Fire brigades at refineries, depots and tunnels need to put large amounts of water on a fire without sending people near it. They need a radio-controlled tracked firefighting robot with a water cannon. It drags its own hoses over soaked ground and rubble, and sends back pictures and gas readings. It must throw anything from wide fog to a straight jet, shield itself from radiant heat, and drop its hoses by remote command when it has to retreat.

We expect to sell 100 a year. Works cost should stay under 350,000 yuan. The maker is a plate-fabrication and machine shop. It can't recover the cost of press dies or large moulds at this volume, and final assembly has two people and one hoist.

| Need | Target or limit |
|---|---|
| Water | 80 L/s at 10 bar; waterway proof-tested at 16 bar |
| Aim | 80° to each side; 10° down to 80° up |
| Stability | upright at full flow, every aim, level ground |
| Hoses | two, 80 mm, snap couplings to GB 12514.3; 3 kN pull on level ground |
| Payload | 100 kg on top |
| Speed | at least 1.4 m/s |
| Slope | 60%, with payload |
| Ground | 150 mm step; 100 mm clearance between the tracks |
| Working time | 5 h of mixed duty |
| Packed size, cannon forward | 1,900 long, 1,050 wide, 1,450 mm high |
| Lookout cameras in use | at least 1,600 mm above ground |
| Mass | 800 kg without payload |
| Protection | IP65; explosive gas, GB 3836 |

---

**What the jet and the slope ask**

At 10 bar water leaves at √(2 × 10⁶ / 1,000) = 44.7 m/s, so 80 kg/s pushes back with 3.6 kN. That recoil sets the structure and the stability.

I aim for 720 kg. With 100 kg on top, a 60% slope and 10% rolling resistance, the tracks must pull 8.04 kN × (0.515 + 0.086) = 4.8 kN.

**Tracks, and a hull between them**

Four wheels would be cheaper. At the mass limit plus payload, four 150 × 150 mm tyre patches press with 98 kPa. Two 150 mm tracks with 725 mm on the ground press with 41 kPa, so tracks win on soaked ground.

The hull is a welded steel box. Its 12 mm S355 sides carry the drives and suspension. The floor is 8 mm and the bolted lid 10 mm. The battery lies low in front and the drives sit behind.

**Fitting two drives into 456 mm**

The sprockets share an axis, so motors lying across the hull would meet in the middle. Each motor with brake and encoder is 220 + 48 + 30 = 298 mm long, and half the hull offers 228 mm. The motors therefore lie lengthwise and drive through helical-bevel reducers.

- Needed on the slope: 4.83 kN / 2 × 0.134 m = 324 N·m a side.
- Motor: 4 kW at 3,000 rpm is 12.7 N·m; × 27 × 0.95 gives about 325 N·m continuous.
- Reducer: 600 N·m.
- Brake: 23 × 27 = 620 N·m, against 277 N·m to hold on the slope.

The 45 mm shaft runs in two taper roller bearings in its own bolted housing, so track pull stays out of the reducer. A track slips at about 2.8 kN, which puts about 2.8 × 138 / 80 = 4.8 kN on the outer bearing, besides the track's own tension. Even twice that is light for a 30209, rated at over 60 kN.

**Landing off a kerb**

I take a flat 100 mm drop as the load case. With spring travel it frees about 7.06 kN × 0.13 m = 0.9 kJ. Three trailing arms and a front rocker a side share it, each with a coil-over damper. The arms also have polyurethane bump stops. The rocker holds the idler 273 mm high, so the track meets a 150 mm step on a rising face.

Arms and rockers are milled from C45 plate and wheels are turned from bar. Neither needs a forging die.

**Staying upright behind 3.6 kN**

The weight holds about 1,930 N·m about the last road wheel. A level straight jet at 804 mm asks 3.6 × 804 = 2,900 N·m and would tip the robot. Full fog recoils with about 1.38 kN and asks 1,110 N·m, or 1,280 at 15° down. Sideways the tracks hold more: 7.06 kN × 380 mm = 2,680 N·m.

So the nozzle's pattern sleeve becomes a safety device. The controller lets it out only as far as 80% of the holding moment allows, which means a full straight jet from 29° up. It always assumes 10 bar, because the pump can change pressure faster than the sleeve moves. At start-up, at a stop and on loss of radio the sleeve rests at fog.

**One swivel, used twice**

Slew and elevation share housing, spigot, worm, wheel, bearings and motor. This serves the cost aim. The jet's line crosses both axes, so recoil gives neither any torque.

- Elevation: 20 kg with its water, even at 0.3 m, asks 59 N·m.
- Slew on a 60% side slope: about 40 kg with its water × 9.81 × 0.51 × 0.2 m = 40 N·m.
- Available: 3.4 N·m × 60 × 0.44 = 90 N·m, less the friction of seals and bearings at 10 bar, which has to be measured.

A spur drive would waste less, but needs a brake on each axis. The worm's 4.8° lead should lock itself. Crossed roller bearings of 40 kN static rating face an estimated 18 kN from the recoil; the water's thrust, 7.2 kN at 10 bar, makes that 25 at most.

**Bringing the water up**

Two 76.1 × 3 mm stainless pipes meet in a welded pot bolted to the lid. Its foot takes 3.6 kN × 0.42 m = 1.5 kN·m. A check valve in each inlet lets one hose work alone.

Above the slew swivel the waterway turns on radii of 54 to 93 mm with a 104 mm outside diameter, too tight for bent tube. Three A356 elbows are sand-cast round cores, since a pattern pays back at 100 a year. At 16 bar their most stressed wall is the inside of the 58 mm bend, with its 92 mm bore and 6 mm wall: 1.6 × (58² − 12²) / (12² − 6²) = 48 N/mm². Water-curtain and fan nozzles on the riser cool the robot.

At each inlet a small actuator pushes the coupling's ring 10 mm under the hose's pawls. It has 800 N; at 2 bar the ring needs about 580 N. Hoses are therefore dropped only with the pump off. The buyer must say whether a retreat can wait for that; at 10 bar the ring would need 5 × 580 N = 2.9 kN, and a stronger actuator.

**Seeing at 1.6 m, packing under 1.45 m**

A fixed mast breaks the packed height. A folding one of 1,080 mm, hinged on the deck behind the cannon and laid back, makes the robot 1,055 + 1,080 = 2,135 mm long. A telescopic mast with 620 mm stroke fits. Mast and head weigh at most 15 kg, or 147 N, and the screw drive gives 450 N.

**Battery and gas**

Two LiFePO4 modules store 51.2 V × 110 Ah = 5.6 kWh. Their steel box is built as a flameproof enclosure with 10 mm walls and a machined joint at least 23 mm wide. At 10 bar its lid pulls 364 × 392 mm × 1 N/mm² = 143 kN, or 5.9 kN on each of 24 M8 screws.

**Covers without dies**

Pressed or moulded covers would need tools that 100 a year can't repay. The bodywork is flat facets of 2 mm DC01, laser-cut, folded, and welded into two shells. Both shells are powder-coated.

**Leads that move**

Three conduits rise through a deck grommet to the cannon. Loops under the nose feed the slew. A coiled cable follows the mast.

**Building and opening it**

The hull gets suspension, drives, tracks and battery. The power electrics come up from below on an aluminium plate that also sheds their heat. Lid, manifold, mast, cover and cannon are built aside and hoisted on, 165 kg in all, by four eyes, which suits two people and one hoist. Seven leads with plugs and loops cross the joint. The nose comes off with four screws and one plug.

**Check against the brief**

- Water: missed on paper with 10 bar at the inlets; to be tested. The 19.5 cm² fog gap passes 80 L/s at a discharge factor of 0.92, but water runs at 13 m/s in the inlets and 24 m/s in the nozzle's windows. That factor leaves 1.5 bar for losses; one velocity head in the inlets and half of one in the windows already take 2.3, so gap, windows and inlets must widen.
- 16 bar: to be tested.
- Aim: met, 89° each way, 14° down to 92° up inside the stops.
- Stability: met on paper for fog; missed for a full straight jet below 29°. Hose weight and drag aren't counted. Two folding legs at the back corners must widen the stance; their reach, hose pull included, has to be worked out.
- Hose pull: to be tested. The motors leave 2 × 325 / 0.134 − 706 = 4.1 kN; grip decides.
- Hose couplings: to be tested. Their sizes still need checking against the standard's table.
- Hose release, heat shield, fog and jet patterns, pictures and gas readings by radio: to be tested.
- Payload: to be tested. Two ribs carry the deck to the lid, but the slew motor sweeps 44 mm above that deck, so a taller load there limits the aim. The buyer must say whether it has to aim with one aboard.
- Speed: met, 1.56 m/s.
- Slope: missed on paper for a long climb at the mass limit; the rest to be tested. 324 N·m against 325 leaves no continuous margin, though the drive peaks at 600. The legs and the gas protection add weight: at the 800 kg limit the slope asks 355, so the motors must give 355 / 27 / 0.95 = 13.8 N·m. Nose up with the payload, the centre of mass, about 267 mm ahead of the last road wheel, may lie at most 267 / 0.6 = 445 mm high; its height must be worked out.
- Step: to be tested.
- Clearance: met standing, at 116 mm and a few millimetres less with the payload; missed for a moment at full bump, where the belly's back end comes below 80 mm. Does the buyer need it there too? Then the whole hull must stand 25 mm higher on its wheels, as the belly plate has only 17 mm to rise under the mast's motor.
- Five hours: to be tested; the battery allows 1.1 kW on average.
- Size: met before the legs, about 1,700 × 910 × 1,280 mm, with the nozzle at its longest reach; the room for the folded legs must still be checked.
- Lookout cameras: met, 1,830 mm.
- Mass: still open. The estimate is 720 kg before the legs, the gas protection and the wider waterway; 80 kg is left for them, and their weight must be worked out.
- IP65: to be tested.
- GB 3836: missed so far. The battery box and the cannon's motors are flameproof types; most other electrics have no settled protection, and the whole needs a type test. The hull must become a pressurised enclosure. When pressure fails, the battery must be cut off inside its flameproof box, since the contactor outside leaves leads and fuses live; electrics outside the hull need certified types.
- Cost: not costed. Shared swivels, folded covers and simple patterns serve it.

**Still to be done**

None of these changes is in the model yet.

1. First: get the buyer's three answers, and work out the legs, the gas protection, the wider waterway and the stronger motors, then mass, centre of mass, packed size and cost.
2. Then, still before release: the tests named above.

design.py (build123d, millimetres) builds the pieces and their assembly, and ends with product, the parts list, where each made piece names the folder of its shop programs. Its other words: bodies: what moves as one, the first standing still; joins: how the copies of a body hold; joints: a tree, each at 0 in the pose drawn; stops: copies that meet at the end of a range; loops: pins that close a linkage; couples: gears, screws, belts and cables; springs: their two ends; cables: drawn only; order: each copy with the way it comes from, and how far; show: about six seconds of the product at work; bends: pressed aside as the other moves; carries: the load of its use; yearly: how many are made in a year; spec: the ratings, loads, sizes and flows of such a product; drives: what moves each axis; tools: tool points with their payload; tolerances: datums, sizes and fits that matter, by piece. Part 1 of 5:

FILE: design.py
"""Tracked fire-fighting robot with an electric water monitor. +x is its left, -y its front."""
import functools
import math
from collections import defaultdict

from build123d import *


X, Y, Z = Vector(1, 0, 0), Vector(0, 1, 0), Vector(0, 0, 1)
SIDES = {"right": -1, "left": 1}
PITCH = {3: 0.5, 4: 0.7, 5: 0.8, 6: 1, 8: 1.25, 10: 1.5, 12: 1.75, 16: 2}
CLEAR = {3: 3.4, 4: 4.5, 5: 5.5, 6: 6.6, 8: 9, 10: 11, 12: 13.5, 16: 18}
INSIDE_R = 10.5  # inside corners of milled outlines
G12, G14 = (20.96, 1.814), (13.16, 1.337)  # pipe threads G1/2 and G1/4: diameter, pitch


def sin(degrees):
    return math.sin(math.radians(degrees))


def cos(degrees):
    return math.cos(math.radians(degrees))


def tan(degrees):
    return math.tan(math.radians(degrees))


def ring_of(d, count, start=0, z=0):
    """Points on a bolt circle."""
    return [(d / 2 * cos(start + 360 * k / count), d / 2 * sin(start + 360 * k / count), z) for k in range(count)]


def corners_of(x, y, z=0):
    return [(i * x, j * y, z) for i in (-1, 1) for j in (-1, 1)]


# Tracks and wheels; places on the side are (y, z)
TRACK_X, TRACK_W, BAND, LUG, CORD = 380, 150, 13, 18, 4
HORN, DRIVE_BAR, BAR_ROOT, BAR_TIP = 20, 13, 15, 10  # a drive bar's height and half widths; its flanks lean 20 degrees, as the sprocket's do
WHEEL_D, IDLER_D, ROLLER_D = 120, 134, 78
DISHES = {WHEEL_D: 10, IDLER_D: 16, ROLLER_D: 3}
WHEEL_Z = LUG + BAND + WHEEL_D / 2
RIM_IN, RIM_OUT, HUB_OUT, CAP_T = 30, 65, 66, 6
SEAT_IN, SEAT_OUT, AXLE_D, AXLE_END = 38, 52, 22, 63  # the wheel bearing, 3003, lies between the two seats
WHEEL_CAP, ROLLER_CAP, PIVOT_CAP = (66, 48), (58, 45), (82, 62)  # diameter, screw circle
AXLE_COLLAR, LEAD_IN = (26, 3), 0.5  # the collar that an axle is pressed home against, and the chamfer of a pressed bore
ROLLERS = [(-224, 430), (222, 430)]

# Suspension
ARM_L, ARM_DROP, ARM_EYE, ARM_W, ARM_T, BOSS_W, HUB_D = 173, 51.5, (115, 28.5), 30, 26, 40, 44
PIVOT_Z = WHEEL_Z + ARM_L * sin(ARM_DROP)
PIVOTS = [(y, PIVOT_Z) for y in (-224, 0, 224)]
ROCKER = (-428, 282)
ROCKER_IDLER, ROCKER_WHEEL, ROCKER_EYE = (-117, -9), (35, WHEEL_Z - ROCKER[1]), (18, -111)
STUB_D, BUSH_D, STUB_FLANGE, STUB_PCD, STUB_PILOT = 25, 32, 76, 58, 30
DAMPER_L, DAMPER_LEAN, PIN_D = 150, 7.5, 8
PIN_SLEEVE, PIN_FLOAT, EYE_D, EYE_BUSH = 12, 0.2, 22, (14, 12)  # each damper eye rocks in a bush on a hard sleeve, which its screw clamps
FORK_GAP, FORK_DEPTH, ARM_FORK, ROCKER_FORK = 14, 30, 62, 72
DAMPER_OUT, DAMPER_IN, PISTON_ROOM = 11, 26, 3  # stroke each way from the standing height, and what is left under the piston at full bump
# A 100 mm drop frees 930 J: the springs take 430, the dampers (2.5 N s/mm) 320 and the bump stops 180
BUMP_D, BUMP_L = 22, 28  # polyurethane, 90 Shore A: it touches after 12, and gives 4 kN at full bump
SPRING = dict(wire=7, outer=44, active_coils=5.5, free_length=104, fitted_length=91)  # chrome-silicon wire: 86 N/mm, 1.1 kN standing, 3.4 kN at full bump
# The track pulls on the rocker over 150 mm, 1.2 kN standing. From 2 kN, in reverse or braking, the rocker lies on its stop, which takes 2.2 kN when the track slides at 2.8
ROCKER_SPRING = dict(wire=9, outer=46, active_coils=5.5, free_length=103, fitted_length=91)  # 233 N/mm, 2.8 kN standing, 4.9 kN at the stop
ROCKER_IN, ROCKER_RANGE = 9, [-8, 7.3]  # its damper's stroke to the stop; the track gets 19 slack there, 21 when it slides, and needs 31 to jump a tooth
STOP_PAD = (24, 6)  # polyurethane under a steel sleeve: 2.9 kN/mm
SPRING_FOOT, DAMPER_TOP = 42, 88
SPRING_HEAD = SPRING_FOOT + SPRING["fitted_length"]
BUMP_ROOM = SPRING_HEAD - 5 - DAMPER_TOP
STOP_SLEEVE_L = BUMP_ROOM - ROCKER_IN - STOP_PAD[1]
SEAT_L, SEAT_H, SEAT_BACK, SEAT_FRONT, EAR_R = 158, 38, 70, 30, 11
SEAT_FORK = 36
SEAT_BOLTS = [(x - (SEAT_BACK + SEAT_FRONT) / 2, y, z) for x, y, z in corners_of(10, 9)]
BRACKET_Z, BRACKET_H, BRACKET_W, POST_D, JACK_OFF = 300, 88, 44, 24, 31
BRACKET_RIM, BRACKET_BEVEL = (38, 4), 2  # the raised rim round the post, and the outer edges
BRACKET_BOLTS, BRACKET_PAD, BRACKET_BOSS, BOSS_H = [(38, -12), (38, 12)], 20, 55, 50
POST_FOOT, POST_THREAD = 330, 54  # the rollers go 14 down and 29 up, which takes up 30 of track
POST_HEAD_R, POST_SHOULDER, JACK_T = 16, -18, 10  # the head is round about the axle, 3 clear of the horns on every slope of the track
POST_KEY, POST_KEY_DEPTH, POST_KEYWAY = (8, 7, 70), 4, POST_D / 2 + 3.3  # keeps the rollers square to the track

# Track drives
SPROCKET, TEETH, SPROCKET_R, SPROCKET_T = (508, 245), 14, 130, 20
SHAFT_D, SPROCKET_BORE, SPROCKET_PCD, HOUSING_PCD, HOUSING_PILOT = 45, 76, 96, 128, 100
PILOT_LEAD, PILOT_SLOPE = 1.2, 30  # leads the housing's O-ring into the hull's side; on both faces, as one piece serves left and right
PILOT_MOUTH = HOUSING_PILOT + 2 * PILOT_LEAD * tan(PILOT_SLOPE)
DRIVE_RATIO, MOTOR_X, REDUCER_W, REDUCER_NOSE, MOTOR_L = 27, 158, 138, 90, 220
BRAKE_D, BRAKE_L, BRAKE_PCD = 130, 48.4, 112
REDUCER_SCREWS = [(s * 70, -74, 0) for s in (-1, 1)]  # they keep the reducer on the wall while the shaft's housing is off

# Hull
HULL_IN, SIDE_T, HULL_T, FLOOR_T, FLOOR_BEND = 228, 12, 6, 8, 12
HULL_X = HULL_IN + SIDE_T
FLOOR_Z, HULL_BACK, RIM_Z, RIM_T, LID_T = 138, 628, 352, 20, 10
GASKET_T, SQUEEZED = 2.5, 2  # flat rubber, free and fitted
LID_Z = RIM_Z + RIM_T + SQUEEZED
LID_TOP = LID_Z + LID_T
RIM_X, RIM_BACK, BULKHEAD_Y = 285, 660, 84
BOW_PEAK, BOW_SIDE = Vector(42, -541, 294), Vector(HULL_IN, -487, 186)
LEDGE_X = 272
NOSE_BOLTS = [(s * x, y) for s in (-1, 1) for x, y in ((90, -497), (268, -470), (270, -350), (LEDGE_X, -230))]
LEDGE_BOLTS = [(s * (RIM_X - 9), y) for s in (-1, 1) for y in range(-95, 600, 135)]  # a straight key passes the body's cover
LID_BOLTS = NOSE_BOLTS + LEDGE_BOLTS
BACK_BOLTS = [(x, RIM_BACK - 11) for x in (-180, -60, 60, 180)]  # from below
TOW_EYES = [(s * 258, RIM_BACK - 20) for s in (-1, 1)]
LIFTING_EYES = [(s * x, y) for x, y in ((200, -400), (215, RIM_BACK - 14)) for s in (-1, 1)]  # for the upper works, 165 kg
LID_VENT = (-40, 470)
SLEEPERS, SLEEPER_T, BATTERY_BOLT_X = (-436, 46), 12, 170
BELLY_X, BELLY_FRONT, BELLY_BACK, BELLY_LAP, BELLY_T = 89, 93, 583, 23, 12  # the opening in the floor and its plate
BELLY_Z = FLOOR_Z - FLOOR_T - SQUEEZED
BELLY_SCREWS = [(x, y) for y in range(72, 600, 104) for x in (-101, 101)] + [(0, 72), (0, 592)]
ISOLATOR_Z = 305  # in the back wall
GLAND_SIZES = {16: (20, 10), 20: (24, 14), 25: (30, 18)}  # thread: width across flats, bore
GLANDS = {"aerial": (-165, 238, 16), "tower": (-20, 232, 25), "head": (20, 232, 16), "charge": (0, 415, 16), "tail": (0, 520, 25)}  # x, y, thread
SOCKETS = {"nose": (-190, -225), "slew": (205, -140), "camera": (205, -75), "box": (178, -25)}  # for nose and monitor, in reach with the nose drawn forward
SOCKET_THREAD, SOCKET_BACK, LEAD_Z = 25, 22, LID_Z - 11  # their leads run under the lid, over bulkhead and battery

# Covers: corners of the inner face, on the left side
SKIN, DECK_Z, LEDGE_Z, STEP_Y, COWL_X, COWL_JOINT, COWL_END, COWL_DROP = 2, 521, 492, 215, 150, 500, 756, 12
RIDGE, BROW, CHIN = Vector(61, -524, 504), Vector(79, -551, 457), Vector(40, -551, 310)
TEMPLE, CREST, SHOULDER = Vector(243, -504, 449), Vector(125, -320, DECK_Z), Vector(274, -180, DECK_Z)
SKIRT_FOOT = Vector(254, -180, LID_TOP)
FOOT_SCREWS = [(s * LEDGE_X, y) for s in (-1, 1) for y in (-160, 110, 380, 510)]
TAB_X, TAB_YS, TAB_T, TAB_PAD = 257, (-430, -280), 3, 10
BEARER_YS = (70, 150)  # ribs under the deck
DECK_HOLE, DECK_RING, DECK_RING_PCD = 232, (148, 264), 248  # the monitor's flange passes the hole; two half rings close it, 4 clear of its neck
DECK_RING_SCREWS = [p for a in (-75, 0, 75) for p in ring_of(DECK_RING_PCD, 2, a)]
LAMP, WELL_Y = (165, 411), -496
ANTENNA, GROMMET = (-222, 515), (163, -140)
TOWER_X, CHEEK_X = 90, 110
TOWER = [(198, DECK_Z + SKIN), (198, 718), (238, 778), (402, 778), (443, 727), (488, 727), (488, 629), (461, 599), (403, 599), (403, DECK_Z + SKIN)]
BUTTON, RESET_BUTTON, BEACON_Z = (-68, 364), (-78, 388), 678
STOP_BUTTON, CHARGE_Z = (345, 590), 560  # on the left side and on the back
HATCH, HAND_HOLE, HATCH_T, HATCH_SCREWS = (164, 88), (120, 58), 3, corners_of(71, 22)  # in the tower's back

# Mast
MAST_Y, MAST_STROKE, OUTER_D, OUTER_BORE, INNER_D, INNER_BORE = 321, 620, 80, 70, 60, 50
MAST_FOOT, OUTER_TOP, COLLAR_Z, COLLAR_TOP, HEAD_Z = 275, 1090, 1027, 1103, 1150
GUIDE_L, PISTON_L, KEYWAY_W, KEYWAY_DEPTH = 60, 100, 8.2, 2.5
IN_TUBE, ON_TUBE = OUTER_BORE - 0.75, INNER_D + 0.3  # what goes into and over the drawn tubes
PISTON_TOP = OUTER_TOP - GUIDE_L - MAST_STROKE
MAST_BOLTS, MAST_FLANGE_D, COIL_D = corners_of(20, 50), 126, 110
BOOT_HOLE, ELBOW_MOUTH = 100, Vector(30, 0, 14)  # the hole in the tower's roof passes the mast's collar, and a boot shuts it
COIL_GLAND = Pos(65, MAST_Y + 31, TOWER[2][1] + SKIN) * Rot(0, 0, 125)  # behind the mast
HEAD_X, HEAD_Y, HEAD_CUT, HEAD_H, HEAD_T, ROOF = 92, 81, 44, 107, 1.5, 20
LOUVRE, LOUVRES = (35, 9, 3), [32 + 13 * k for k in range(6)]
HEAD_EYE_Z, HEAD_SCREWS, HEAD_GLAND = 60, [*corners_of(30, 72), *corners_of(83, 22)], (20, -47)
HEAD_PROBE = Vector(-8, -45, -3)
HEAD_DRAINS = corners_of(46, 50)  # let out what the louvres let in

# Water supply
PIPE_D, PIPE_WALL, PIPE_R, PIPE_X, ENTRY, SPLAY = 76.1, 3, 152, 92, 45, 25
SADDLE_Y, SADDLE_T, SADDLE_BOLTS = 572, 16, corners_of(28, 14)
PIPE_Z = LID_TOP + SADDLE_T + PIPE_D / 2
TAIL_END = Vector(190, 944, PIPE_Z)
POT_D, POT_WALL, POT_FOOT, FOOT_D, FOOT_PCD = 140, 6, 10, 290, 250
POT_LIFT, DRAIN_Z, DRAIN_TURN = 3, 404.5, 202.5  # room for the welds under the pot; the drain lies level with the pipes' floor
POT_BOLTS = [(FOOT_PCD / 2 * cos(a), FOOT_PCD / 2 * sin(a), 0) for a in (0, 90, 180, 225, 270, 315)]  # none under the pipes
FLANGE_D, FLANGE_PCD, FLANGE_T, BASE_T, FLANGE_Z = 220, 180, 18, 12, 478  # DN100 PN16
POT_IN, FLANGE_BORE, BEAD_ROOM = 11, POT_D - 4, (156, 5)  # the pot's end lies 7 under the flange's face, and is welded there from above; the recess clears the pipes' welds
# Each inlet is the male half of a snap coupling (Machino), GB 12514.3 size 80: head, neck, and the ring that lifts the pawls of the hose's half
SNAP_HEAD, SNAP_L, SNAP_NECK, SNAP_RING, RELEASE = 81.5, 19, 76.2, 80, 10
PLUG_D, SOCKET_D, SOCKET_END, TAIL_THREAD, TAIL_SEAT = 72, 110, 178, (75, 2), 100  # the coupling is screwed into its socket
TAIL_SEAL, PLUG_END, CHECK_D, CHECK_ROOT, CHECK_AT, CHECK_L = 103, 112, 70, 66.9, 120, 36  # the check valve lies in a smaller bore behind the seal
CHECK_MOUTH, CHECK_LEAD = CHECK_D + 1.4, 2  # a cone leads the valve's O-ring out of the circlip's groove, on the side that takes no load

# Monitor
SLEW, ELEVATION, RAISED = Vector(0, -99, 551), Vector(0, -260, 804), 37
SWIVEL_R, SWIVEL_L, SWIVEL_X, PAD_R, PADS = 73, 94, -28, 77, (150, 210, 270, 330, 30)
SPIGOT_D, SPIGOT_BORE, SEAL_D, RACE_D, RACE_W, RACES = 100, 82, 96, 125, 13, (4, 58)  # crossed rollers, C0 40 kN against 18 kN from the recoil
OUTLET_BORE, PILOT_PLAY, NOSE_PLAY = 76, 0.06, 0.3  # the spigot's nose keeps 0.12 clear of the seal's bore with the pilot hard over
DOWEL_D, DOWEL_L, DOWEL_IN = 10, 22, 8.5
SLEW_RANGE, ELEVATION_RANGE = [-90, 90], [-15 - RAISED, 93 - RAISED]
GEAR_HUB, STOP_AT, STOP_Z, STOP_R, DOG_D = 114, 330, 28, 58, 5.5  # end stops: two screws in the worm wheel's hub meet a dog point in the housing
COLLAR_D, COLLAR_T, COLLAR_PCD, PIN_Z, RECESS_D = 140, 18, 122, 85, 110
MODULE, WHEEL_TEETH, WORM_D, GEAR_Z, GEAR_W, BACKLASH, WHEEL_BORE = 2, 60, 24, 48, 16, 0.12, SPIGOT_D + 0.08
LEAD_ANGLE = math.degrees(math.asin(MODULE / WORM_D))
WORM_LEAD = math.pi * MODULE / cos(LEAD_ANGLE)
WORM_Y = (WORM_D + WHEEL_TEETH * WORM_LEAD / math.pi) / 2
CASE_L, CASE_W, CASE_SCREWS, SEAT_EDGE, GEARMOTOR_L = 66, 64, 26, 36.5, 187
WAY_R, WAY_WALL, BEND_R, LEG_Z, LEG_X = 52, 6, 58, 712, -66
NECK_END, NECK_D, GAUGE, CAMERA_PAD, UNDER_BOSS = 218, 100, (64, 42), 162, (60, 50)
SLEEVE_AT, SLEEVE_STROKE, BARREL_D, RIM_D, FOG_TEETH, ACTUATOR_TURN = 276, 45, 100, 170, 36, -20
CAMERA_AT, CAMERA_L, CAMERA_W, CAMERA_H, CAMERA_UP = 98, 156, 92, 72, 90
LENS_PLAY = 1  # between the lens's shoulder and the front of the sawn case
SPRAY = Vector(14, -28, 690)
BOX_W, BOX_H, BOX_D, BOX_Z, STRAP_R, STRAP_T = 236, 148, 60, 732, 55, 6

# Battery and electronics
BATTERY_Y, BATTERY_W, BATTERY_L, BATTERY_H, BATTERY_GLAND = -195, 410, 440, 145, (36, 75)
BATTERY_PLATE, BATTERY_WALL, BATTERY_FRAME = 16, 10, 20  # a flameproof box to GB 3836.2, tried at 10 bar; no screw's hole opens into it
BATTERY_MOUTH, JOINT_CUT, JOINT_PITCH = (182, 196), 0.5, (65, 70)  # both faces of the lid's joint are machined flat, and left bare
JOINT_Z, BATTERY_LID_T = BATTERY_FRAME - JOINT_CUT, BATTERY_PLATE - JOINT_CUT
BATTERY_SCREWS = [(i * JOINT_PITCH[0], j * JOINT_PITCH[1]) for i in range(-3, 4) for j in range(-3, 4) if 3 in (abs(i), abs(j))]
CABLE_WAY = (211, 255)  # x and z of the leads that run beside the battery
PILLAR_L, SHELF_T = 110, 4
SHELF_TOP = LID_Z - PILLAR_L
BOARD, BOARD_Y, BOARD_HOLES = (150, 100), 150, corners_of(70, 45)
PLUGS = {  # place on the board, family, rows and columns; no two are alike
    "supply": (-56, -38, "Mini", 2, 2), "battery": (-36, -38, "Micro", 1, 6), "nose": (-14, -38, "Micro", 2, 4), "slew": (12, -38, "Mini", 2, 3), "box": (42, -38, "Micro", 2, 7),
    "contactor": (-61, 38, "Micro", 2, 1), "radio": (-48, 38, "Micro", 1, 3), "tower": (-28, 38, "Micro", 2, 5), "tail": (-9, 38, "Micro", 2, 2), "mast": (7, 38, "Micro", 2, 3),
    "head": (26, 38, "Micro", 1, 4), "drives": (48, 38, "Micro", 1, 5),
}
PILLARS = [(x, y) for x in (-82, 82) for y in (160, 268)]
UNITS = {  # size, middle on the belly plate or shelf, distance between the two screws in y
    "Motor controller": ((70, 170, 110), [(-42, 478), (42, 478)], 186),
    "Converter 24 V": ((58, 74, 40), [(-34, 150)], 86),
    "Converter 12 V": ((58, 74, 32), [(34, 150)], 86),
    "Contactor": ((56, 56, 72), [(-34, 241)], 68),
    "Main fuse": ((40, 56, 72), [(34, 241)], 68),
    "Fuse box": ((26, 46, 24), [(58, 322)], 58),
    "Tilt sensor": ((26, 46, 24), [(-58, 322)], 58),
    "Radio": ((56, 48, 30), [(-33, 238), (33, 238)], 60),
}


# ---------------------------------------------------------------- Features
def at(point, z=Z, x=None):
    """A place with its z axis along z."""
    z = Vector(z)
    return Plane(Vector(point), Vector(x) if x is not None else X if abs(z.X) < 1e-6 else Y if abs(z.Y) < 1e-6 else Z.cross(z), z).location


def spot(place, *point):
    return (place * Pos(*point)).position


def along(place, way=Z):
    return spot(place, *way) - place.position


def half(*corners):
    """The half section of a turned piece from (diameter, z); a third number chamfers that corner."""
    given, points = [Vector(c[0] / 2, 0, c[1]) for c in corners], []
    for k, (p, corner) in enumerate(zip(given, corners)):
        near = (given[k - 1], given[(k + 1) % len(given)])
        points += [p + (q - p).normalized() * corner[2] for q in near] if len(corner) > 2 else [p]
    return Face(Wire.make_polygon(points))


def groove(d, root, start, width):
    """The four corners of a groove in a half section."""
    return (d, start), (root, start), (root, start + width), (d, start + width)


def outline(*corners, plane=Plane.XY):
    """A face from corners (x, y); a third number rounds that corner."""
    face = Face(Wire.make_polygon([c[:2] for c in corners]))
    for c in corners:
        if len(c) > 2:
            face = face.fillet_2d(c[2], [face.vertices().sort_by_distance((*c[:2], 0))[0]])
    return plane * (face if face.normal_at().Z > 0 else -face)


def bore(points, way, *corners):
    """Cuts a hole of this half section (diameter, depth) in from each point."""
    tool = Solid.revolve(half((0, corners[0][1]), *corners, *([(0, corners[-1][1])] if corners[-1][0] else [])), 360, Axis.Z)
    add([tool.moved(at(p, way)) for p in points], mode=Mode.SUBTRACT)


def drill(points, way, d, depth, sink=0):
    bore(points, way, *([(sink, 0), (d, (sink - d) / 2)] if sink else [(d, 0)]), (d, depth))


def tap(points, way, d, depth, pitch=None):
    """A blind tapped hole, with the tap drill's run-out and point."""
    pitch = pitch or PITCH[d]
    core, end = round((d - pitch) * 10 + 0.01) / 10, depth + 2 * pitch
    bore(points, way, (d, 0), (d, depth), (core, depth), (core, end), (0, end + core / 2 / tan(70)))


def rod(start, way, d, length, mode=Mode.ADD):
    add(Solid.make_cylinder(d / 2, length, Plane(at(start, way))), mode=mode)


def block(x0, x1, y0, y1, z0, z1, mode=Mode.ADD):
    add(Solid.make_box(x1 - x0, y1 - y0, z1 - z0, Plane((x0, y0, z0))), mode=mode)


def keyseat(place, width, length, depth):
    extrude(outline(*((x, y, width / 2 - 0.01) for x, y in ((-length / 2, -width / 2), (length / 2, -width / 2), (length / 2, width / 2), (-length / 2, width / 2))), plane=Plane(place)), depth, both=True, mode=Mode.SUBTRACT)


def flip(p):
    return Vector(-p.X, p.Y, p.Z)


def across(*points):
    """A facet that is symmetric about the middle, from its corners on the left."""
    return [*points, *(flip(p) for p in points[::-1])]


def normal(facet):
    return sum(((a - facet[0]).cross(b - facet[0]) for a, b in zip(facet[1:], facet[2:])), Vector()).normalized()


def upon(facet, x=None, y=None, z=None):
    """The point in a facet's plane that has the two coordinates given."""
    n, known = normal(facet), Vector(x or 0, y or 0, z or 0)
    way = X if x is None else Y if y is None else Z
    return known + way * (n.dot(facet[0] - known) / n.dot(way))


def folded(facets, t, radius, inside, beside=()):
    """Bent sheet from the facets of its inner face. Each facet is bent off the first one that it shares an edge with.
    inside is a point on the hollow side; where a facet beside it meets in a valley, the edge stands back for the weld."""
    def joined(a, b):
        """b wound the same way as a, the edge that they share in each, and the angle between them, positive on a ridge."""
        for c in (b, b[::-1]):
            for i in range(len(a)):
                for j in range(len(c)):
                    if (a[i - 1] - c[j]).length + (a[i] - c[j - 1]).length < 0.01 and normal(a).dot(normal(c)) > -0.99:
                        return c, i, j, math.degrees(math.atan2(normal(a).cross(normal(c)).dot((a[i] - a[i - 1]).normalized()), normal(a).dot(normal(c))))

    facets, bends = [facets[0] if normal(facets[0]).dot(facets[0][0] - Vector(inside)) > 0 else facets[0][::-1], *facets[1:]], []
    for k in range(1, len(facets)):
        first, (facets[k], i, j, angle) = next((m, join) for m in range(k) if (join := joined(facets[m], facets[k])))
        bends.append((first, i, k, j, angle))
    back = [[0] * len(f) for f in facets]
    for k, facet in enumerate(facets):
        for other in [*facets, *beside]:
            if join := joined(facet, other):
                back[k][join[1]] = t * tan(max(-join[3], 0) / 2) + 0.05
    for first, i, k, j, angle in bends:
        back[first][i] = back[k][j] = (radius + t * (angle < 0)) * tan(abs(angle) / 2)
    flats = []
    for facet, set_back in zip(facets, back):
        n, flat = normal(facet), []
        for i, p in enumerate(facet):
            j = (i + 1) % len(facet)
            u, v = n.cross(p - facet[i - 1]).normalized(), n.cross(facet[j] - p).normalized()
            flat.append(p + (u * (set_back[i] - u.dot(v) * set_back[j]) + v * (set_back[j] - u.dot(v) * set_back[i])) / (1 - u.dot(v) ** 2))
        flats.append(flat)
    solids = [Solid.extrude(Face(Wire.make_polygon(flat)), normal(facet) * t) for flat, facet in zip(flats, facets)]
    ends = [facets[first][i - e] for first, i, *_ in bends for e in (0, 1)]
    for first, i, k, j, angle in bends:
        a, b, n = flats[first][i - 1], flats[first][i], normal(facets[first])
        way = (b - a).normalized()
        relief = [1.5 * t * (sum((end - corner).length < 0.01 for end in ends) > 1) for corner in (facets[first][i - 1], facets[first][i])]
        p, q = a + way * (max((flats[k][j] - a).dot(way), 0) + relief[0]), b + way * (min((flats[k][j - 1] - b).dot(way), 0) - relief[1])
        axis = Axis(p - n * radius, way) if angle > 0 else Axis(p + n * (radius + t), -way)
        solids.append(Solid.revolve(Face(Wire.make_polygon([p, q, q + n * t, p + n * t])), abs(angle), axis))
    return solids[0].fuse(*solids[1:], tol=1e-4).clean() if bends else solids[0]


def strip(points, x0, x1):
    """The facets of a strip across x that follows points (y, z)."""
    return [[Vector(x0, *a), Vector(x1, *a), Vector(x1, *b), Vector(x0, *b)] for a, b in zip(points, points[1:])]


def other_hand(part):
    with BuildPart() as hand:
        add(part)
        mirror(about=Plane.YZ, mode=Mode.REPLACE)
    return hand.part


# ---------------------------------------------------------------- Standard parts
HEADS = {  # head diameter (or width across flats) and height
    "ISO4762": {3: (5.5, 3), 4: (7, 4), 5: (8.5, 5), 6: (10, 6), 8: (13, 8), 10: (16, 10), 12: (18, 12)},
    "ISO7380": {3: (5.7, 1.65), 4: (7.6, 2.2), 5: (9.5, 2.75), 6: (10.5, 3.3), 8: (14, 4.4)},
    "ISO4017": {6: (10, 4), 8: (13, 5.3), 10: (16, 6.4), 12: (18, 7.5), 16: (24, 10)},
}
NUTS = {"ISO4032 M12": (12, 18, 10.8), "ISO4035 M8": (8, 13, 4), "ISO7040 M8": (8, 13, 6.8, 2.4), "ISO4035 M16x1.5": (16, 24, 8), "ISO4035 M12": (12, 18, 6), "ISO4035 M20x1.5": (20, 30, 10)}


def hexagon(flats, z=0, turn=0):
    return outline(*(p[:2] for p in ring_of(flats / cos(30), 6, turn)), plane=Plane.XY.offset(z))


def make_screw(standard, d, length):
    head, high = HEADS.get(standard, {}).get(d, (2.24 * d, 0))
    with BuildPart() as screw:
        rod((0, 0, 0), -Z, d, length)
        if standard == "ISO4017":
            extrude(hexagon(head), high)
        else:
            if standard == "ISO4762":
                revolve(half((0, 0), (head, 0), (head, high, d / 10), (0, high)))
            elif standard == "ISO7380":
                revolve(half((0, 0), (head, 0), (head, 0.15 * high), (0.85 * head, 0.55 * high), (0.55 * head, high), (0, high)))
            elif standard == "ISO10642":
                revolve(half((0, 0), (head, 0), (d, (d - head) / 2), (0, (d - head) / 2)))
            extrude(hexagon({"ISO4762": 0.8, "ISO4026": 0.5}.get(standard, 0.62) * d, high), -0.42 * d, mode=Mode.SUBTRACT)
    return screw.part


def make_nut(d, flats, high, collar=0):
    with BuildPart() as nut:
        extrude(hexagon(flats), high)
        if collar:
            revolve(half((0, high), (flats - 0.8, high), (flats - 0.8, high + collar, 0.9), (0, high + collar)))
        drill([(0, 0, 0)], Z, d, high + collar)
    return nut.part


def make_ring(bore_d, d, high):
    with BuildPart() as ring:
        revolve(half((bore_d, 0), (d, 0), (d, high), (bore_d, high)))
    return ring.part


def make_inner_ring(bore_d, d, width):
    return make_ring(bore_d, bore_d + 0.32 * (d - bore_d), width)


def make_outer_ring(bore_d, d, width):
    seal, land = bore_d + 0.32 * (d - bore_d) + 0.1, d - 0.32 * (d - bore_d)
    with BuildPart() as ring:
        revolve(half((seal, 0.6), (land, 0.6), (land, 0), (d, 0), (d, width), (land, width), (land, width - 0.6), (seal, width - 0.6)))
    return ring.part


def make_o_ring(bore_d, cord):
    with BuildPart() as ring:
        Torus((bore_d + cord) / 2, cord / 2)
    return ring.part


def make_circlip(root, d, t):
    with BuildPart() as clip:
        revolve(half((root, 0), (d, 0), (d, t), (root, t)))
        block(-2, 2, -d, 0, 0, t, Mode.SUBTRACT)
    return clip.part


def make_key(width, high, length):
    with BuildPart() as key:
        with BuildSketch():
            SlotOverall(length, width)
        extrude(amount=high)
    return key.part


def make_dowel():
    with BuildPart() as dowel:
        revolve(half((0, -DOWEL_L), (DOWEL_D + 0.02, -DOWEL_L, 0.8), (DOWEL_D + 0.02, 0, 0.5), (0, 0)))
        drill([(0, 0, 0)], -Z, 6, 10)
    return dowel.part


def make_stop_screw():
    with BuildPart() as screw:
        revolve(half((0, -20), (DOG_D, -20), (DOG_D, -16), (8, -16, 0.8), (8, 0, 0.8), (0, 0)))
        extrude(hexagon(4), -4, mode=Mode.SUBTRACT)
    return screw.part


def make_tow_eye():
    with BuildPart() as eye:
        revolve(half((0, -27), (16, -27, 1.5), (16, 0), (35, 0), (35, 6), (22, 12), (0, 12)))
        add(Solid.make_torus(24.5, 7, Plane((0, 0, 30.8), z_dir=X)))
    return eye.part


def make_lifting_eye():
    with BuildPart() as eye:
        revolve(half((0, -17), (10, -17, 1), (10, 0), (25, 0), (25, 4), (16, 8), (0, 8)))
        add(Solid.make_torus(17.5, 5, Plane((0, 0, 22.5), z_dir=X)))
    return eye.part


def make_vent():
    with BuildPart() as vent:
        revolve(half((0, -8), (12, -8), (12, 0), (15, 0), (15, 8, 1.5), (0, 8)))
        extrude(hexagon(17), 4)
    return vent.part


def make_lip_seal(bore_d, d, high):
    with BuildPart() as seal:
        revolve(half((bore_d, high - 4), (bore_d + 4, high - 4), (bore_d + 4, high - 2), (d - 5, high - 2), (d - 5, 0), (d, 0), (d, high), (bore_d, high)))
    return seal.part


def make_gland(thread):
    flats, cable = GLAND_SIZES[thread]
    with BuildPart() as gland:
        revolve(half((cable, -8), (thread, -8), (thread, 0), (flats - 3, 0), (flats - 3, 26, 3), (cable, 26)))
        extrude(hexagon(flats), 6)
        extrude(hexagon(flats, 11), 9)
        drill([(0, 0, 0)], Z, cable, 26)
    return gland.part


def make_elbow_gland():
    """The lead leaves it along x."""
    with BuildPart() as gland:
        revolve(half((0, -8), (16, -8), (16, 0), (19, 0), (19, 24, 4), (0, 24)))
        extrude(hexagon(20), 4)
        rod(ELBOW_MOUTH, -X, 18, ELBOW_MOUTH.X)
        drill([ELBOW_MOUTH], -X, 10, 18)
        drill([(0, 0, -8)], Z, 10, 12)
    return gland.part


def make_lid_socket():
    with BuildPart() as socket:
        revolve(half((0, -26), (SOCKET_BACK, -26, 1), (SOCKET_BACK, -10), (SOCKET_THREAD, -10), (SOCKET_THREAD, 0), (23, 0), (23, 18, 0.5), (18, 18), (18, 8), (0, 8)))
        extrude(hexagon(30), 4)
    return socket.part


def make_lid_plug():
    with BuildPart() as plug:
        revolve(half((0, 9), (17.8, 9, 0.5), (17.8, 18), (23, 18), (23, 8), (27, 8, 0.5), (27, 28, 1), (24, 28), (24, 56, 2), (18, 56), (18, 38), (0, 38)))
    return plug.part


# ---------------------------------------------------------------- Running gear
def on_arm(pivot, u, v):
    return pivot[0] + u * cos(ARM_DROP) + v * sin(ARM_DROP), pivot[1] - u * sin(ARM_DROP) + v * cos(ARM_DROP)


def on_rocker(point):
    return ROCKER[0] + point[0], ROCKER[1] + point[1]


SEAT_Z = on_arm(PIVOTS[0], *ARM_EYE)[1] + DAMPER_L * cos(DAMPER_LEAN)
EYES = [on_rocker(ROCKER_EYE), *(on_arm(p, *ARM_EYE) for p in PIVOTS)]
SEATS = [(y + math.sqrt(DAMPER_L ** 2 - (SEAT_Z - z) ** 2), SEAT_Z) for y, z in EYES]
SEAT_WAYS = (-1, 1, 1, 1)
LOOP = [(SPROCKET, SPROCKET_R), *((p, ROLLER_D / 2) for p in ROLLERS[::-1]), (on_rocker(ROCKER_IDLER), IDLER_D / 2),
        (on_rocker(ROCKER_WHEEL), WHEEL_D / 2), (on_arm(PIVOTS[-1], ARM_L, 0), WHEEL_D / 2)]


def track_line(out):
    """The track's arcs and straights, this far outside the wheels."""
    leave = [math.degrees(math.atan2(b[1] - a[1], b[0] - a[0]) - math.acos((r - s) / math.dist(a, b))) for (a, r), (b, s) in zip(LOOP, LOOP[1:] + LOOP[:1])]
    arcs = [[Vector(0, y + (r + out) * cos(a), z + (r + out) * sin(a)) for a in (start, start + (end - start) % 360 / 2, end)]
            for ((y, z), r), start, end in zip(LOOP, leave[-1:] + leave, leave)]
    return [edge for a, b in zip(arcs, arcs[1:] + arcs[:1]) for edge in (Edge.make_three_point_arc(*a), Edge.make_line(a[2], b[0]))]


def track_stations():
    """A place at every pitch on the track's inner face, z outward; the first lies in a gap of the sprocket."""
    edges = track_line(CORD)
    length = sum(e.length for e in edges)
    count, places = round(length / (2 * math.pi * (SPROCKET_R + CORD) / TEETH)), []
    first = edges[0].param_at_point(Vector(0, *SPROCKET) + Vector(0, cos(180 / TEETH), sin(180 / TEETH)) * (SPROCKET_R + CORD)) * edges[0].length
    for k in range(count):
        s, i = (first + k * length / count) % length, 0
        while s > edges[i].length:
            s, i = s - edges[i].length, i + 1
        out = (edges[i] % (s / edges[i].length)).cross(X)
        places.append(at(edges[i] @ (s / edges[i].length) - out * CORD, out, X))
    return places


def make_track():
    edge = TRACK_W / 2
    with BuildPart() as pitch:
        for s in (-1, 1):
            root = [(5, -17), (34, -17), (44, -25), (edge - 0.5, -25), (edge - 0.5, 17), (46, 17), (36, 25), (5, 25)]
            tip = [(17, -4), (36, -4), (45, -11), (edge - 8, -11), (edge - 8, 4), (44, 4), (35, 11), (17, 11)]
            loft([outline(*((s * x, y) for x, y in points), plane=Plane.XY.offset(z)) for points, z in ((root, BAND - 5), (tip, BAND + LUG))], ruled=True)
            extrude(outline((-13, 1), (-4, -HORN), (4, -HORN), (13, 1), plane=Plane.YZ.offset(s * 19)), 7, both=True)
        extrude(outline((-BAR_ROOT, 1), (-BAR_TIP, -DRIVE_BAR), (BAR_TIP, -DRIVE_BAR), (BAR_ROOT, 1), plane=Plane.YZ), 12, both=True)
    with BuildPart() as track:
        extrude(Face(Wire(track_line(BAND)), [Wire(track_line(0))]), edge, both=True)
        extrude(Face(Wire(track_line(BAND + 4)), [Wire(track_line(BAND - 1))]), 3, both=True)
        add([solid.moved(place) for place in track_stations() for solid in pitch.solids()])
        block(-TRACK_W, TRACK_W, -1000, 1000, -LUG, 0, Mode.SUBTRACT)
    return track.part


def wheel_section(d, hub, nave):
    """A dished wheel; z runs out from the middle of the track."""
    inner = BOSS_W / 2 + 2
    return half((AXLE_D + 1, inner + 2), (AXLE_COLLAR[0] + 1, inner + 2), (AXLE_COLLAR[0] + 1, inner), (nave, inner, 1), (nave, RIM_IN), (d, RIM_IN, 1.5), (d, RIM_OUT, 1.5), (hub, RIM_OUT), (hub, HUB_OUT),
                (35, HUB_OUT, 0.5), (35, SEAT_IN), (30, SEAT_IN), (30, SEAT_IN - 2), (AXLE_D + 1, SEAT_IN - 2))


def make_wheel(d, cap, nave):
    dish = DISHES[d]
    with BuildPart() as wheel:
        revolve(wheel_section(d, cap[0], nave))
        revolve(half((cap[0], RIM_OUT - dish), (d - 12, RIM_OUT - dish), (d - 12, RIM_OUT), (cap[0], RIM_OUT)), mode=Mode.SUBTRACT)
        tap(ring_of(cap[1], 4, 45, HUB_OUT), -Z, 4, 9)
    return wheel.part


def make_road_wheel():
    return make_wheel(WHEEL_D, WHEEL_CAP, 40)


def make_idler():
    return make_wheel(IDLER_D, WHEEL_CAP, 40)


def make_top_roller():
    return make_wheel(ROLLER_D, ROLLER_CAP, 34)


def make_hub_cap(size=WHEEL_CAP):
    """Its pilot clamps the bearing's outer ring."""
    d, circle = size
    deep = SEAT_OUT - HUB_OUT
    with BuildPart() as cap:
        revolve(half((0, 0), (30, 0), (30, deep), (34.95, deep, 0.5), (34.95, 0), (d, 0), (d, CAP_T, 1), (0, CAP_T)))
        drill(ring_of(circle, 4, 45, CAP_T), -Z, CLEAR[4], CAP_T, 9.4)
    return cap.part


def make_roller_cap():
    return make_hub_cap(ROLLER_CAP)


def make_pivot_cap():
    d, circle = PIVOT_CAP
    with BuildPart() as cap:
        revolve(half((0, 8), (42, 8), (42, 0), (d, 0, 0.5), (d, 11, 1), (0, 11)))
        drill(ring_of(circle, 4, 45, 11), -Z, CLEAR[4], 11, 9.4)
    return cap.part


def make_axle():
    end = [(AXLE_D + 0.05, SEAT_IN, 1), (17, SEAT_IN), (17, SEAT_OUT - 1), (13.6, SEAT_OUT - 1), (13.6, SEAT_OUT + 2), (16, SEAT_OUT + 2), (16, AXLE_END, 1), (0, AXLE_END)]
    with BuildPart() as axle:
        revolve(half(*((c[0], -c[1], *c[2:]) for c in end[::-1]), *groove(AXLE_D + 0.05, AXLE_COLLAR[0], BOSS_W / 2, AXLE_COLLAR[1]), *end))
    return axle.part


def link(web, hubs, ear, eye, slot):
    """An arm or rocker: a web between the pivot boss and the axle hubs, with a fork for the damper."""
    with BuildPart() as part:
        with BuildSketch() as plate:
            add([web, ear])
            Circle(PIVOT_CAP[0] / 2)
            with Locations(*hubs):
                Circle(HUB_D / 2)
            fillet([v for v in plate.vertices() if any(abs(math.dist((v.X, v.Y), c) - r) < 0.01 for c, r in [((0, 0), PIVOT_CAP[0] / 2), *((h, HUB_D / 2) for h in hubs)])
                    and sum(e.distance_to(v) < 0.01 and e.geom_type == GeomType.LINE for e in plate.edges())], INSIDE_R)
        extrude(amount=ARM_T / 2, both=True)
        rod((0, 0, -BOSS_W / 2), Z, PIVOT_CAP[0], BOSS_W)
        for hub in hubs:
            rod((*hub, -BOSS_W / 2), Z, HUB_D, BOSS_W)
        keyseat(slot[0], FORK_GAP, slot[1], FORK_DEPTH)
        bore([(0, 0, -BOSS_W / 2)], Z, (BUSH_D + 2 * LEAD_IN, 0), (BUSH_D, LEAD_IN), (BUSH_D, BOSS_W - LEAD_IN), (BUSH_D + 2 * LEAD_IN, BOSS_W))
        drill([(*hub, BOSS_W / 2) for hub in hubs], -Z, AXLE_D, BOSS_W, AXLE_D + 2 * LEAD_IN)
        drill([(*eye, -ARM_T / 2)], Z, PIN_SLEEVE, ARM_T)
        for s in (-1, 1):
            tap(ring_of(PIVOT_CAP[1], 4, 45, s * BOSS_W / 2), Z * -s, 4, 11)
    return part.part


def make_swing_arm():
    (u, v), w = ARM_EYE, ARM_W / 2
    web = outline((0, -w), (ARM_L, -w), (ARM_L, w), (u + 21, w, INSIDE_R), (u + 8, v + EAR_R, 6), (u - 9, v + EAR_R, 6), (u - 14, w, INSIDE_R), (0, w))
    return link(web, [(ARM_L, 0)], web, ARM_EYE, (at((u + 1, w + FORK_DEPTH, 0), Y, X), ARM_FORK))


def make_rocker():
    (a, b), (c, d), (u, v) = ROCKER_IDLER, ROCKER_WHEEL, ROCKER_EYE
    web = outline((0, 20), (a, b + 15), (a - 11, b - 10), (c - 11, d - 10), (c + 12, d + 8), (0, v - 36, INSIDE_R), (u + EAR_R, v - 8, 6), (u + EAR_R, v + 9, 6), (0, v + 16, INSIDE_R))
    return link(web, [ROCKER_IDLER, ROCKER_WHEEL], web, ROCKER_EYE, (at((FORK_DEPTH, v - 4, 0), X, Y), ROCKER_FORK))


STUB_BOSS = TRACK_X - HULL_X - BOSS_W / 2 - 3.6


def make_pivot_stub():
    clip = STUB_BOSS + BOSS_W + 7.2
    with BuildPart() as stub:
        revolve(half((0, -6), (STUB_PILOT - 0.07, -6, 1), (STUB_PILOT - 0.07, 0), (STUB_FLANGE, 0), (STUB_FLANGE, 12, 1), (42, 12), (36, 15), (36, STUB_BOSS, 0.5), (STUB_D - 0.05, STUB_BOSS),
                     *groove(STUB_D - 0.05, 23.9, clip, 1.3), (STUB_D - 0.05, clip + 3.6, 0.8), (0, clip + 3.6)))
        drill(ring_of(STUB_PCD, 4, 45), Z, CLEAR[8], 12)
    return stub.part


def make_pivot_bush():
    with BuildPart() as bush:
        revolve(half((STUB_D, -16), (BUSH_D + 0.05, -16, 0.5), (BUSH_D + 0.05, 0), (39, 0), (39, 3.5), (STUB_D, 3.5)))
    return bush.part


def damper_eye(z):
    rod((-FORK_GAP / 2 + 0.1, 0, z), X, EYE_D, FORK_GAP - 0.2)


def make_eye_bush():
    return make_ring(PIN_SLEEVE, EYE_BUSH[0] + 0.04, EYE_BUSH[1])


def pin_sleeve_section(fork, stock=0):
    """stock is left for grinding."""
    d, length = PIN_SLEEVE - 0.03 + stock, fork + PIN_FLOAT
    return half((PIN_D + 0.2, 0), (d, 0, 0.4), (d, length, 0.4), (PIN_D + 0.2, length))


def make_arm_sleeve(fork=ARM_T):
    """Reaches through both ears of a fork, so that no load lies on the screw's thread."""
    with BuildPart() as sleeve:
        revolve(pin_sleeve_section(fork))
    return sleeve.part


def make_seat_sleeve():
    return make_arm_sleeve(SEAT_FORK)

def make_damper_body():
    floor = 60 - DAMPER_IN - PISTON_ROOM
    with BuildPart() as body:
        damper_eye(0)
        revolve(half((0, 8), (12, 8), (12, 15), (24, 17), (24, 30), (26, 31), (26, DAMPER_TOP, 1), (10.1, DAMPER_TOP),
                     (10.1, 66 + DAMPER_OUT), (18, 66 + DAMPER_OUT), (18, floor), (0, floor)))
        drill([(-10, 0, 0)], X, EYE_BUSH[0], 20)
    return body.part


def make_preload_ring():
    with BuildPart() as ring:
        revolve(half((26, -6), (42, -6, 1), (42, 0), (26, 0)))
        with PolarLocations(21, 6):
            Box(4, 4, 12, mode=Mode.SUBTRACT)
    return ring.part


def make_damper_rod():
    seat = SPRING_HEAD
    with BuildPart() as piston:
        damper_eye(DAMPER_L)
        revolve(half((0, 60), (17.9, 60), (17.9, 66), (10, 66), (10, seat - 5), (26, seat - 5), (26, seat), (40, seat), (40, seat + 2), (12, seat + 4), (12, DAMPER_L - 8), (0, DAMPER_L - 8)))
        drill([(-10, 0, DAMPER_L)], X, EYE_BUSH[0], 20)
    return piston.part


def make_bump_stop(d=BUMP_D, length=BUMP_L):
    """Grips the damper's rod, under the spring's seat."""
    with BuildPart() as stop:
        revolve(half((10, -length), (d, -length, length / 12), (d, 0), (10, 0)))
    return stop.part


def make_stop_sleeve():
    return make_ring(10.2, STOP_PAD[0], STOP_SLEEVE_L)


def make_coil_spring(spring=SPRING):
    return make_ring(spring["outer"] - 2 * spring["wire"], spring["outer"], spring["fitted_length"])


def make_rocker_spring():
    return make_coil_spring(ROCKER_SPRING)


def make_spring_seat():
    """z runs out from the hull; the damper's pin lies on z."""
    middle = TRACK_X - HULL_X
    root = SEAT_L - SEAT_FORK
    with BuildPart() as seat:
        block(-SEAT_BACK, -SEAT_FRONT, -SEAT_H / 2, SEAT_H / 2, 0, SEAT_L)
        extrude(outline((-SEAT_FRONT, -EAR_R), (EAR_R, -EAR_R, EAR_R - 1), (EAR_R, EAR_R, EAR_R - 1), (-SEAT_FRONT, EAR_R), plane=Plane.XY.offset(root)), SEAT_L - root)
        block(-SEAT_FRONT + 10, EAR_R, -EAR_R, EAR_R, middle - FORK_GAP / 2, middle + FORK_GAP / 2, Mode.SUBTRACT)
        drill([(0, 0, root)], Z, PIN_SLEEVE, SEAT_L - root)
        tap(SEAT_BOLTS, Z, 10, 20)
    return seat.part


def make_roller_bracket(keyway=True):
    """x runs out from the hull, y up."""
    post, top = TRACK_X - HULL_X, BRACKET_H - BRACKET_RIM[1]
    with BuildPart() as bracket:
        extrude(outline((BRACKET_PAD, 0), (post + 20, 0), (post + 20, top), (post - 20, top), (post - 20, 22, INSIDE_R), (BRACKET_BOSS, 22, INSIDE_R), (BRACKET_BOSS, BOSS_H), (BRACKET_PAD, BOSS_H)), BRACKET_W / 2, both=True)
        chamfer(bracket.edges().filter_by(Axis.Y).group_by(Axis.X)[-1], BRACKET_BEVEL)
        rod((post, top, 0), Y, *BRACKET_RIM)
        block(post - 10, post + 10, top - 8, top, -JACK_OFF - 9, -BRACKET_W / 2)
        drill([(post, BRACKET_H, 0)], -Y, POST_D, BRACKET_H, POST_D + 2 * LEAD_IN)
        if keyway:
            block(post - POST_KEY[0] / 2, post + POST_KEY[0] / 2, 0, BRACKET_H, 0, POST_KEYWAY, Mode.SUBTRACT)
        drill([(post, top, -JACK_OFF)], -Y, 8, 8)
        drill([(0, y, z) for y, z in BRACKET_BOLTS], X, CLEAR[8], BRACKET_BOSS)
    return bracket.part


def make_bracket_pad():
    with BuildPart() as pad:
        block(-26, 26, -4, BOSS_H, 0, BRACKET_PAD)
        drill([(x, y, 0) for y, x in BRACKET_BOLTS], Z, 8, BRACKET_PAD)
    return pad.part


POST_KEY_Z = POST_SHOULDER - 1 - POST_KEY[2] / 2


def post_section(head):
    foot, land = POST_FOOT - ROLLERS[0][1], POST_SHOULDER - JACK_T
    return half((0, foot), (POST_D - 0.05, foot, 1), (POST_D - 0.05, land - 1), (POST_D + 0.04, land), (POST_D + 0.04, POST_SHOULDER), (head, POST_SHOULDER), (head, POST_HEAD_R), (0, POST_HEAD_R))


def make_roller_post():
    """The axle crosses it along y at the origin. The jack screw lifts it, and the nut on the bolt under the bracket draws it down."""
    with BuildPart() as post:
        revolve(post_section(POST_D + 0.04))
        block(-POST_HEAD_R, POST_HEAD_R, -BOSS_W / 2, BOSS_W / 2, POST_SHOULDER, POST_HEAD_R)
        fillet(post.edges().filter_by(Axis.Y).group_by(Axis.Z)[-1], POST_HEAD_R - 0.01)
        drill([(0, BOSS_W / 2, 0)], -Y, AXLE_D, BOSS_W, AXLE_D + 2 * LEAD_IN)
        keyseat(at((POST_D / 2, 0, POST_KEY_Z), X, Z), POST_KEY[0], POST_KEY[2], POST_KEY_DEPTH)
        tap([(0, 0, POST_FOOT - ROLLERS[0][1])], Z, 12, POST_THREAD)
    return post.part


def make_jack_lug(keyway=True):
    """Pressed on the post, over its key."""
    side = [(19, 19, 8), (-19, 19, 5), (-19, 10, 3), (-JACK_OFF - 9, 10, 3)]
    with BuildPart() as lug:
        extrude(outline(*side, *((x, -y, r) for x, y, r in side[::-1])), -JACK_T)
        drill([(0, 0, 0)], -Z, POST_D, JACK_T)
        if keyway:
            block(0, POST_KEYWAY, -POST_KEY[0] / 2, POST_KEY[0] / 2, -JACK_T, 0, Mode.SUBTRACT)
    return lug.part


# ---------------------------------------------------------------- Track drive; z runs out from the hull's side
MID = TRACK_X - HULL_X
CUPS, CONE_W = (22, 62), 20.75  # backs of the two taper roller bearings, 30209
HUB_START, HUB_END, HUB_FACE = 108, 176, 82  # the hub's face covers the seals and flings the dirt off
LAND_D, LAND_BORE, LAND_L, SHAFT_SEALS = 60, 55, 25, (86, 97)  # two lip seals, with grease between them, run on a hard, ground sleeve
SHAFT_THREAD = (-14, CUPS[0] - CONE_W + 1.75)  # it runs on under the inner cone, into a relief
CAP_FLOOR, CAP_H, PLUG_THREAD = 6, 22, (18, 1.5)


def make_sprocket():
    root, tip, step = SPROCKET_R - DRIVE_BAR - 0.5, SPROCKET_R, 360 / TEETH
    gap = [(tip, -8.3, 5), (root + 0.9, -7, 6), (root + 0.9, 7, 6), (tip, 8.3, 5)]
    with BuildPart() as sprocket:
        extrude(outline(*((r * cos(k * step + a), r * sin(k * step + a), f) for k in range(TEETH) for r, a, f in gap)), SPROCKET_T / 2, both=True)
        with BuildSketch():
            with PolarLocations(0, TEETH // 2, step):
                add(outline((60, -9, 6), (97, -23, 6), (97, 23, 6), (60, 9, 6)))
            Circle(SPROCKET_BORE / 2)
        extrude(amount=SPROCKET_T, both=True, mode=Mode.SUBTRACT)
        drill(ring_of(SPROCKET_PCD, 7, 0, -SPROCKET_T / 2), Z, 8, SPROCKET_T)
    return sprocket.part


def make_sprocket_hub():
    face = MID - SPROCKET_T / 2
    with BuildPart() as hub:
        revolve(half((SHAFT_D, HUB_START, 1), (HUB_FACE, HUB_START, 1), (HUB_FACE, face - 12), (114, face - 12, 1), (114, face), (SPROCKET_BORE - 0.1, face),
                     (SPROCKET_BORE - 0.1, face + 30, 1), (64, face + 30), (64, HUB_END, 1), (SHAFT_D, HUB_END, 1)))
        block(0, SHAFT_D / 2 + 3.8, -7, 7, HUB_START, HUB_END, Mode.SUBTRACT)
        drill(ring_of(SPROCKET_PCD, 7, 0, face), -Z, CLEAR[8], 12)
    return hub.part


def shaft_cap_section():
    core = PLUG_THREAD[0] - PLUG_THREAD[1]
    return half((CLEAR[10], 0), (56, 0), (56, CAP_H, 1.5), (core, CAP_H), (core, CAP_FLOOR), (CLEAR[10], CAP_FLOOR))


def make_shaft_cap():
    with BuildPart() as cap:
        revolve(shaft_cap_section())
        drill([(0, 0, CAP_H)], -Z, PLUG_THREAD[0], 8)
    return cap.part


def make_cap_plug():
    """Grease behind it keeps water off the cap's screw."""
    with BuildPart() as plug:
        revolve(half((0, -5), (PLUG_THREAD[0], -5), (PLUG_THREAD[0], 0), (22, 0), (22, 1.5, 0.5), (4.5, 1.5), (4.5, 7), (6.5, 8), (6.5, 10.5, 1.5), (0, 10.5)))
        extrude(hexagon(11, 1.5), 3.5)
    return plug.part


def make_output_shaft():
    collar, tail = CUPS[1] + CONE_W, -SIDE_T - REDUCER_W + 10
    with BuildPart() as shaft:
        revolve(half((0, tail), (39.97, tail, 1), (39.97, SHAFT_THREAD[0]), (SHAFT_D + 0.02, SHAFT_THREAD[0], 1),
                     *groove(SHAFT_D + 0.02, SHAFT_D - 2.2, SHAFT_THREAD[1], 2.5), (SHAFT_D + 0.02, collar), (LAND_BORE + 0.05, collar, 0.5), (LAND_BORE + 0.05, HUB_START, 0.5), (SHAFT_D - 0.02, HUB_START),
                     (SHAFT_D - 0.02, HUB_END - 1, 1), (0, HUB_END - 1)))
        keyseat(at((SHAFT_D / 2, 0, (HUB_START + HUB_END) / 2), X, Z), 14, 56, 5.5)
        keyseat(at((20, 0, -80), X, Z), 12, 80, 5)
        tap([(0, 0, HUB_END - 1)], -Z, 10, 24)
    return shaft.part


def seal_sleeve_section(stock=0):
    """stock is left for grinding."""
    return half((LAND_BORE - stock, 0, 0.5 + stock / 2), (LAND_D - 2, 0), (LAND_D + stock, 2 + stock), (LAND_D + stock, LAND_L, 0.5 + stock / 2), (LAND_BORE - stock, LAND_L))


def make_seal_sleeve():
    with BuildPart() as sleeve:
        revolve(seal_sleeve_section())
    return sleeve.part


def make_shaft_housing():
    pilot, seat = HOUSING_PILOT - 0.1, TAPER_OD - 0.06
    with BuildPart() as housing:
        revolve(half((seat, -8, 1), (pilot, -8, 1), *groove(pilot, 96.8, -5.6, 2.7), (pilot, 0), (150, 0), (150, 14, 1), (108, 14), (108, HUB_START - 1, 2), (seat, HUB_START - 1, 1),
                     (seat, CUPS[1]), (74, CUPS[1]), (74, CUPS[0]), (seat, CUPS[0])))
        drill(ring_of(HOUSING_PCD, 6, 0), Z, CLEAR[10], 14)
    return housing.part


TAPER_BORE = 45  # bore
TAPER_OD = 85  # outside diameter
TAPER_T = 20.75  # width in all, back to back
TAPER_B = 19  # width of the inner ring
TAPER_CW = 16  # width of the outer ring
TAPER_RI = 1.5  # inner ring: corner radius at the back, smallest
TAPER_RO = 1.5  # outer ring: corner radius at the back, smallest
TAPER_ROLLER = 9.4  # roller diameter, middle
TAPER_N = 19  # rollers
TAPER_ANGLE = 14.931  # outer raceway from the axis
TAPER_LEAN = 13.06  # roller axis from the shaft's axis
TAPER_APEX = -129.426  # height where the cones meet
TAPER_S = 143.826  # from there to the roller's middle


def make_taper_outer_ring():
    slope = math.tan(math.radians(TAPER_ANGLE))
    with BuildPart() as ring:
        Cylinder(TAPER_OD / 2, TAPER_CW, align=(Align.CENTER, Align.CENTER, Align.MIN))
        fillet(ring.edges().filter_by(GeomType.CIRCLE).sort_by(Axis.Z)[0], TAPER_RO)
        Cone(0.04 - TAPER_APEX * slope, 0.04 + (TAPER_CW - TAPER_APEX) * slope, TAPER_CW, align=(Align.CENTER, Align.CENTER, Align.MIN), mode=Mode.SUBTRACT)
    return ring.part


def make_taper_inner_ring():
    half = math.radians(TAPER_ANGLE - TAPER_LEAN)  # the roller's own taper
    slope = math.tan(math.radians(TAPER_LEAN) - half)
    long = 0.68 * TAPER_B
    low, high = TAPER_T - 0.87 * TAPER_B, TAPER_T - 0.19 * TAPER_B  # the raceway lies between two ribs
    r_low, r_high = (low - TAPER_APEX) * slope + 0.05, (high - TAPER_APEX) * slope + 0.05
    cage = (TAPER_BORE + TAPER_OD) / 4 + 0.2 * TAPER_ROLLER
    flare = 0.41 * TAPER_B * math.tan(math.radians(TAPER_LEAN))
    with BuildPart() as ring:
        with Locations((0, 0, (low + high) / 2)):
            Cone(cage - flare, cage + flare, 0.82 * TAPER_B)
            Cone(cage - flare - 0.12 * TAPER_ROLLER, cage + flare - 0.12 * TAPER_ROLLER, 0.82 * TAPER_B, mode=Mode.SUBTRACT)
        with Locations(*[Rot(0, 0, 360 * k / TAPER_N) * Pos(0, 0, TAPER_APEX) * Rot(0, TAPER_LEAN, 0) * Pos(0, 0, TAPER_S) for k in range(TAPER_N)]):
            Cone((TAPER_S - long / 2) * math.tan(half), (TAPER_S + long / 2) * math.tan(half), long)
        with BuildSketch(Plane.XZ):
            Polygon((TAPER_BORE / 2, TAPER_T - TAPER_B), (r_low + 0.12 * TAPER_ROLLER, TAPER_T - TAPER_B), (r_low + 0.12 * TAPER_ROLLER, low), (r_low, low), (r_high, high),
                    (r_high + 0.35 * TAPER_ROLLER, high), (r_high + 0.35 * TAPER_ROLLER, TAPER_T), (TAPER_BORE / 2, TAPER_T), align=None)
        revolve(axis=Axis.Z)
        fillet(ring.edges().filter_by(GeomType.CIRCLE).group_by(Axis.Z)[-1].sort_by(SortBy.RADIUS)[0], TAPER_RI)
    return ring.part


def make_shaft_nut():
    with BuildPart() as nut:
        revolve(half((SHAFT_D, 0), (56, 0), (65, 3), (65, 10), (60, 13), (SHAFT_D, 13)))
        with PolarLocations(32.5, 4):
            Box(5, 6, 30, mode=Mode.SUBTRACT)
    return nut.part


# The reducer's z is its output, from the hull's inner face; the motor comes in from -y
INPUT_Z = MOTOR_X - HULL_IN
MOTOR_BOLTS = corners_of(51, 51)


def make_reducer_case():
    with BuildPart() as case:
        extrude(outline((-86, -REDUCER_NOSE, 6), (86, -REDUCER_NOSE, 6), (86, 86, 30), (-86, 86, 30)), -REDUCER_W)
        revolve(half((70.1, 0), (HOUSING_PILOT - 0.1, 0), (HOUSING_PILOT - 0.1, 3.5, 1), (70.1, 3.5)))
        bore([(0, 0, 0)], -Z, (70.1, 0), *groove(70.1, 86, -INPUT_Z - 22, 44), (70.1, REDUCER_W))
        bore([(0, -REDUCER_NOSE, INPUT_Z)], Y, (80, 0), (80, 4), (36.1, 4), (36.1, 30), (42.2, 30), (42.2, 60))
        tap(ring_of(HOUSING_PCD, 6, 0) + REDUCER_SCREWS, -Z, 10, 20)
        tap([(x, -REDUCER_NOSE, INPUT_Z + z) for x, z, _ in MOTOR_BOLTS], Y, 8, 18)
    return case.part


def make_reducer_output():
    with BuildPart() as hollow:
        revolve(half((40, -REDUCER_W), (70, -REDUCER_W), (70, -6), (40, -6, 2)))
        add(make_ring(60, 90, 43.8).moved(Pos(0, 0, INPUT_Z - 21.9)) & Solid.make_sphere(42).moved(Pos(0, 0, INPUT_Z)))
        block(0, 23.3, -6, 6, -REDUCER_W, 0, Mode.SUBTRACT)
    return hollow.part
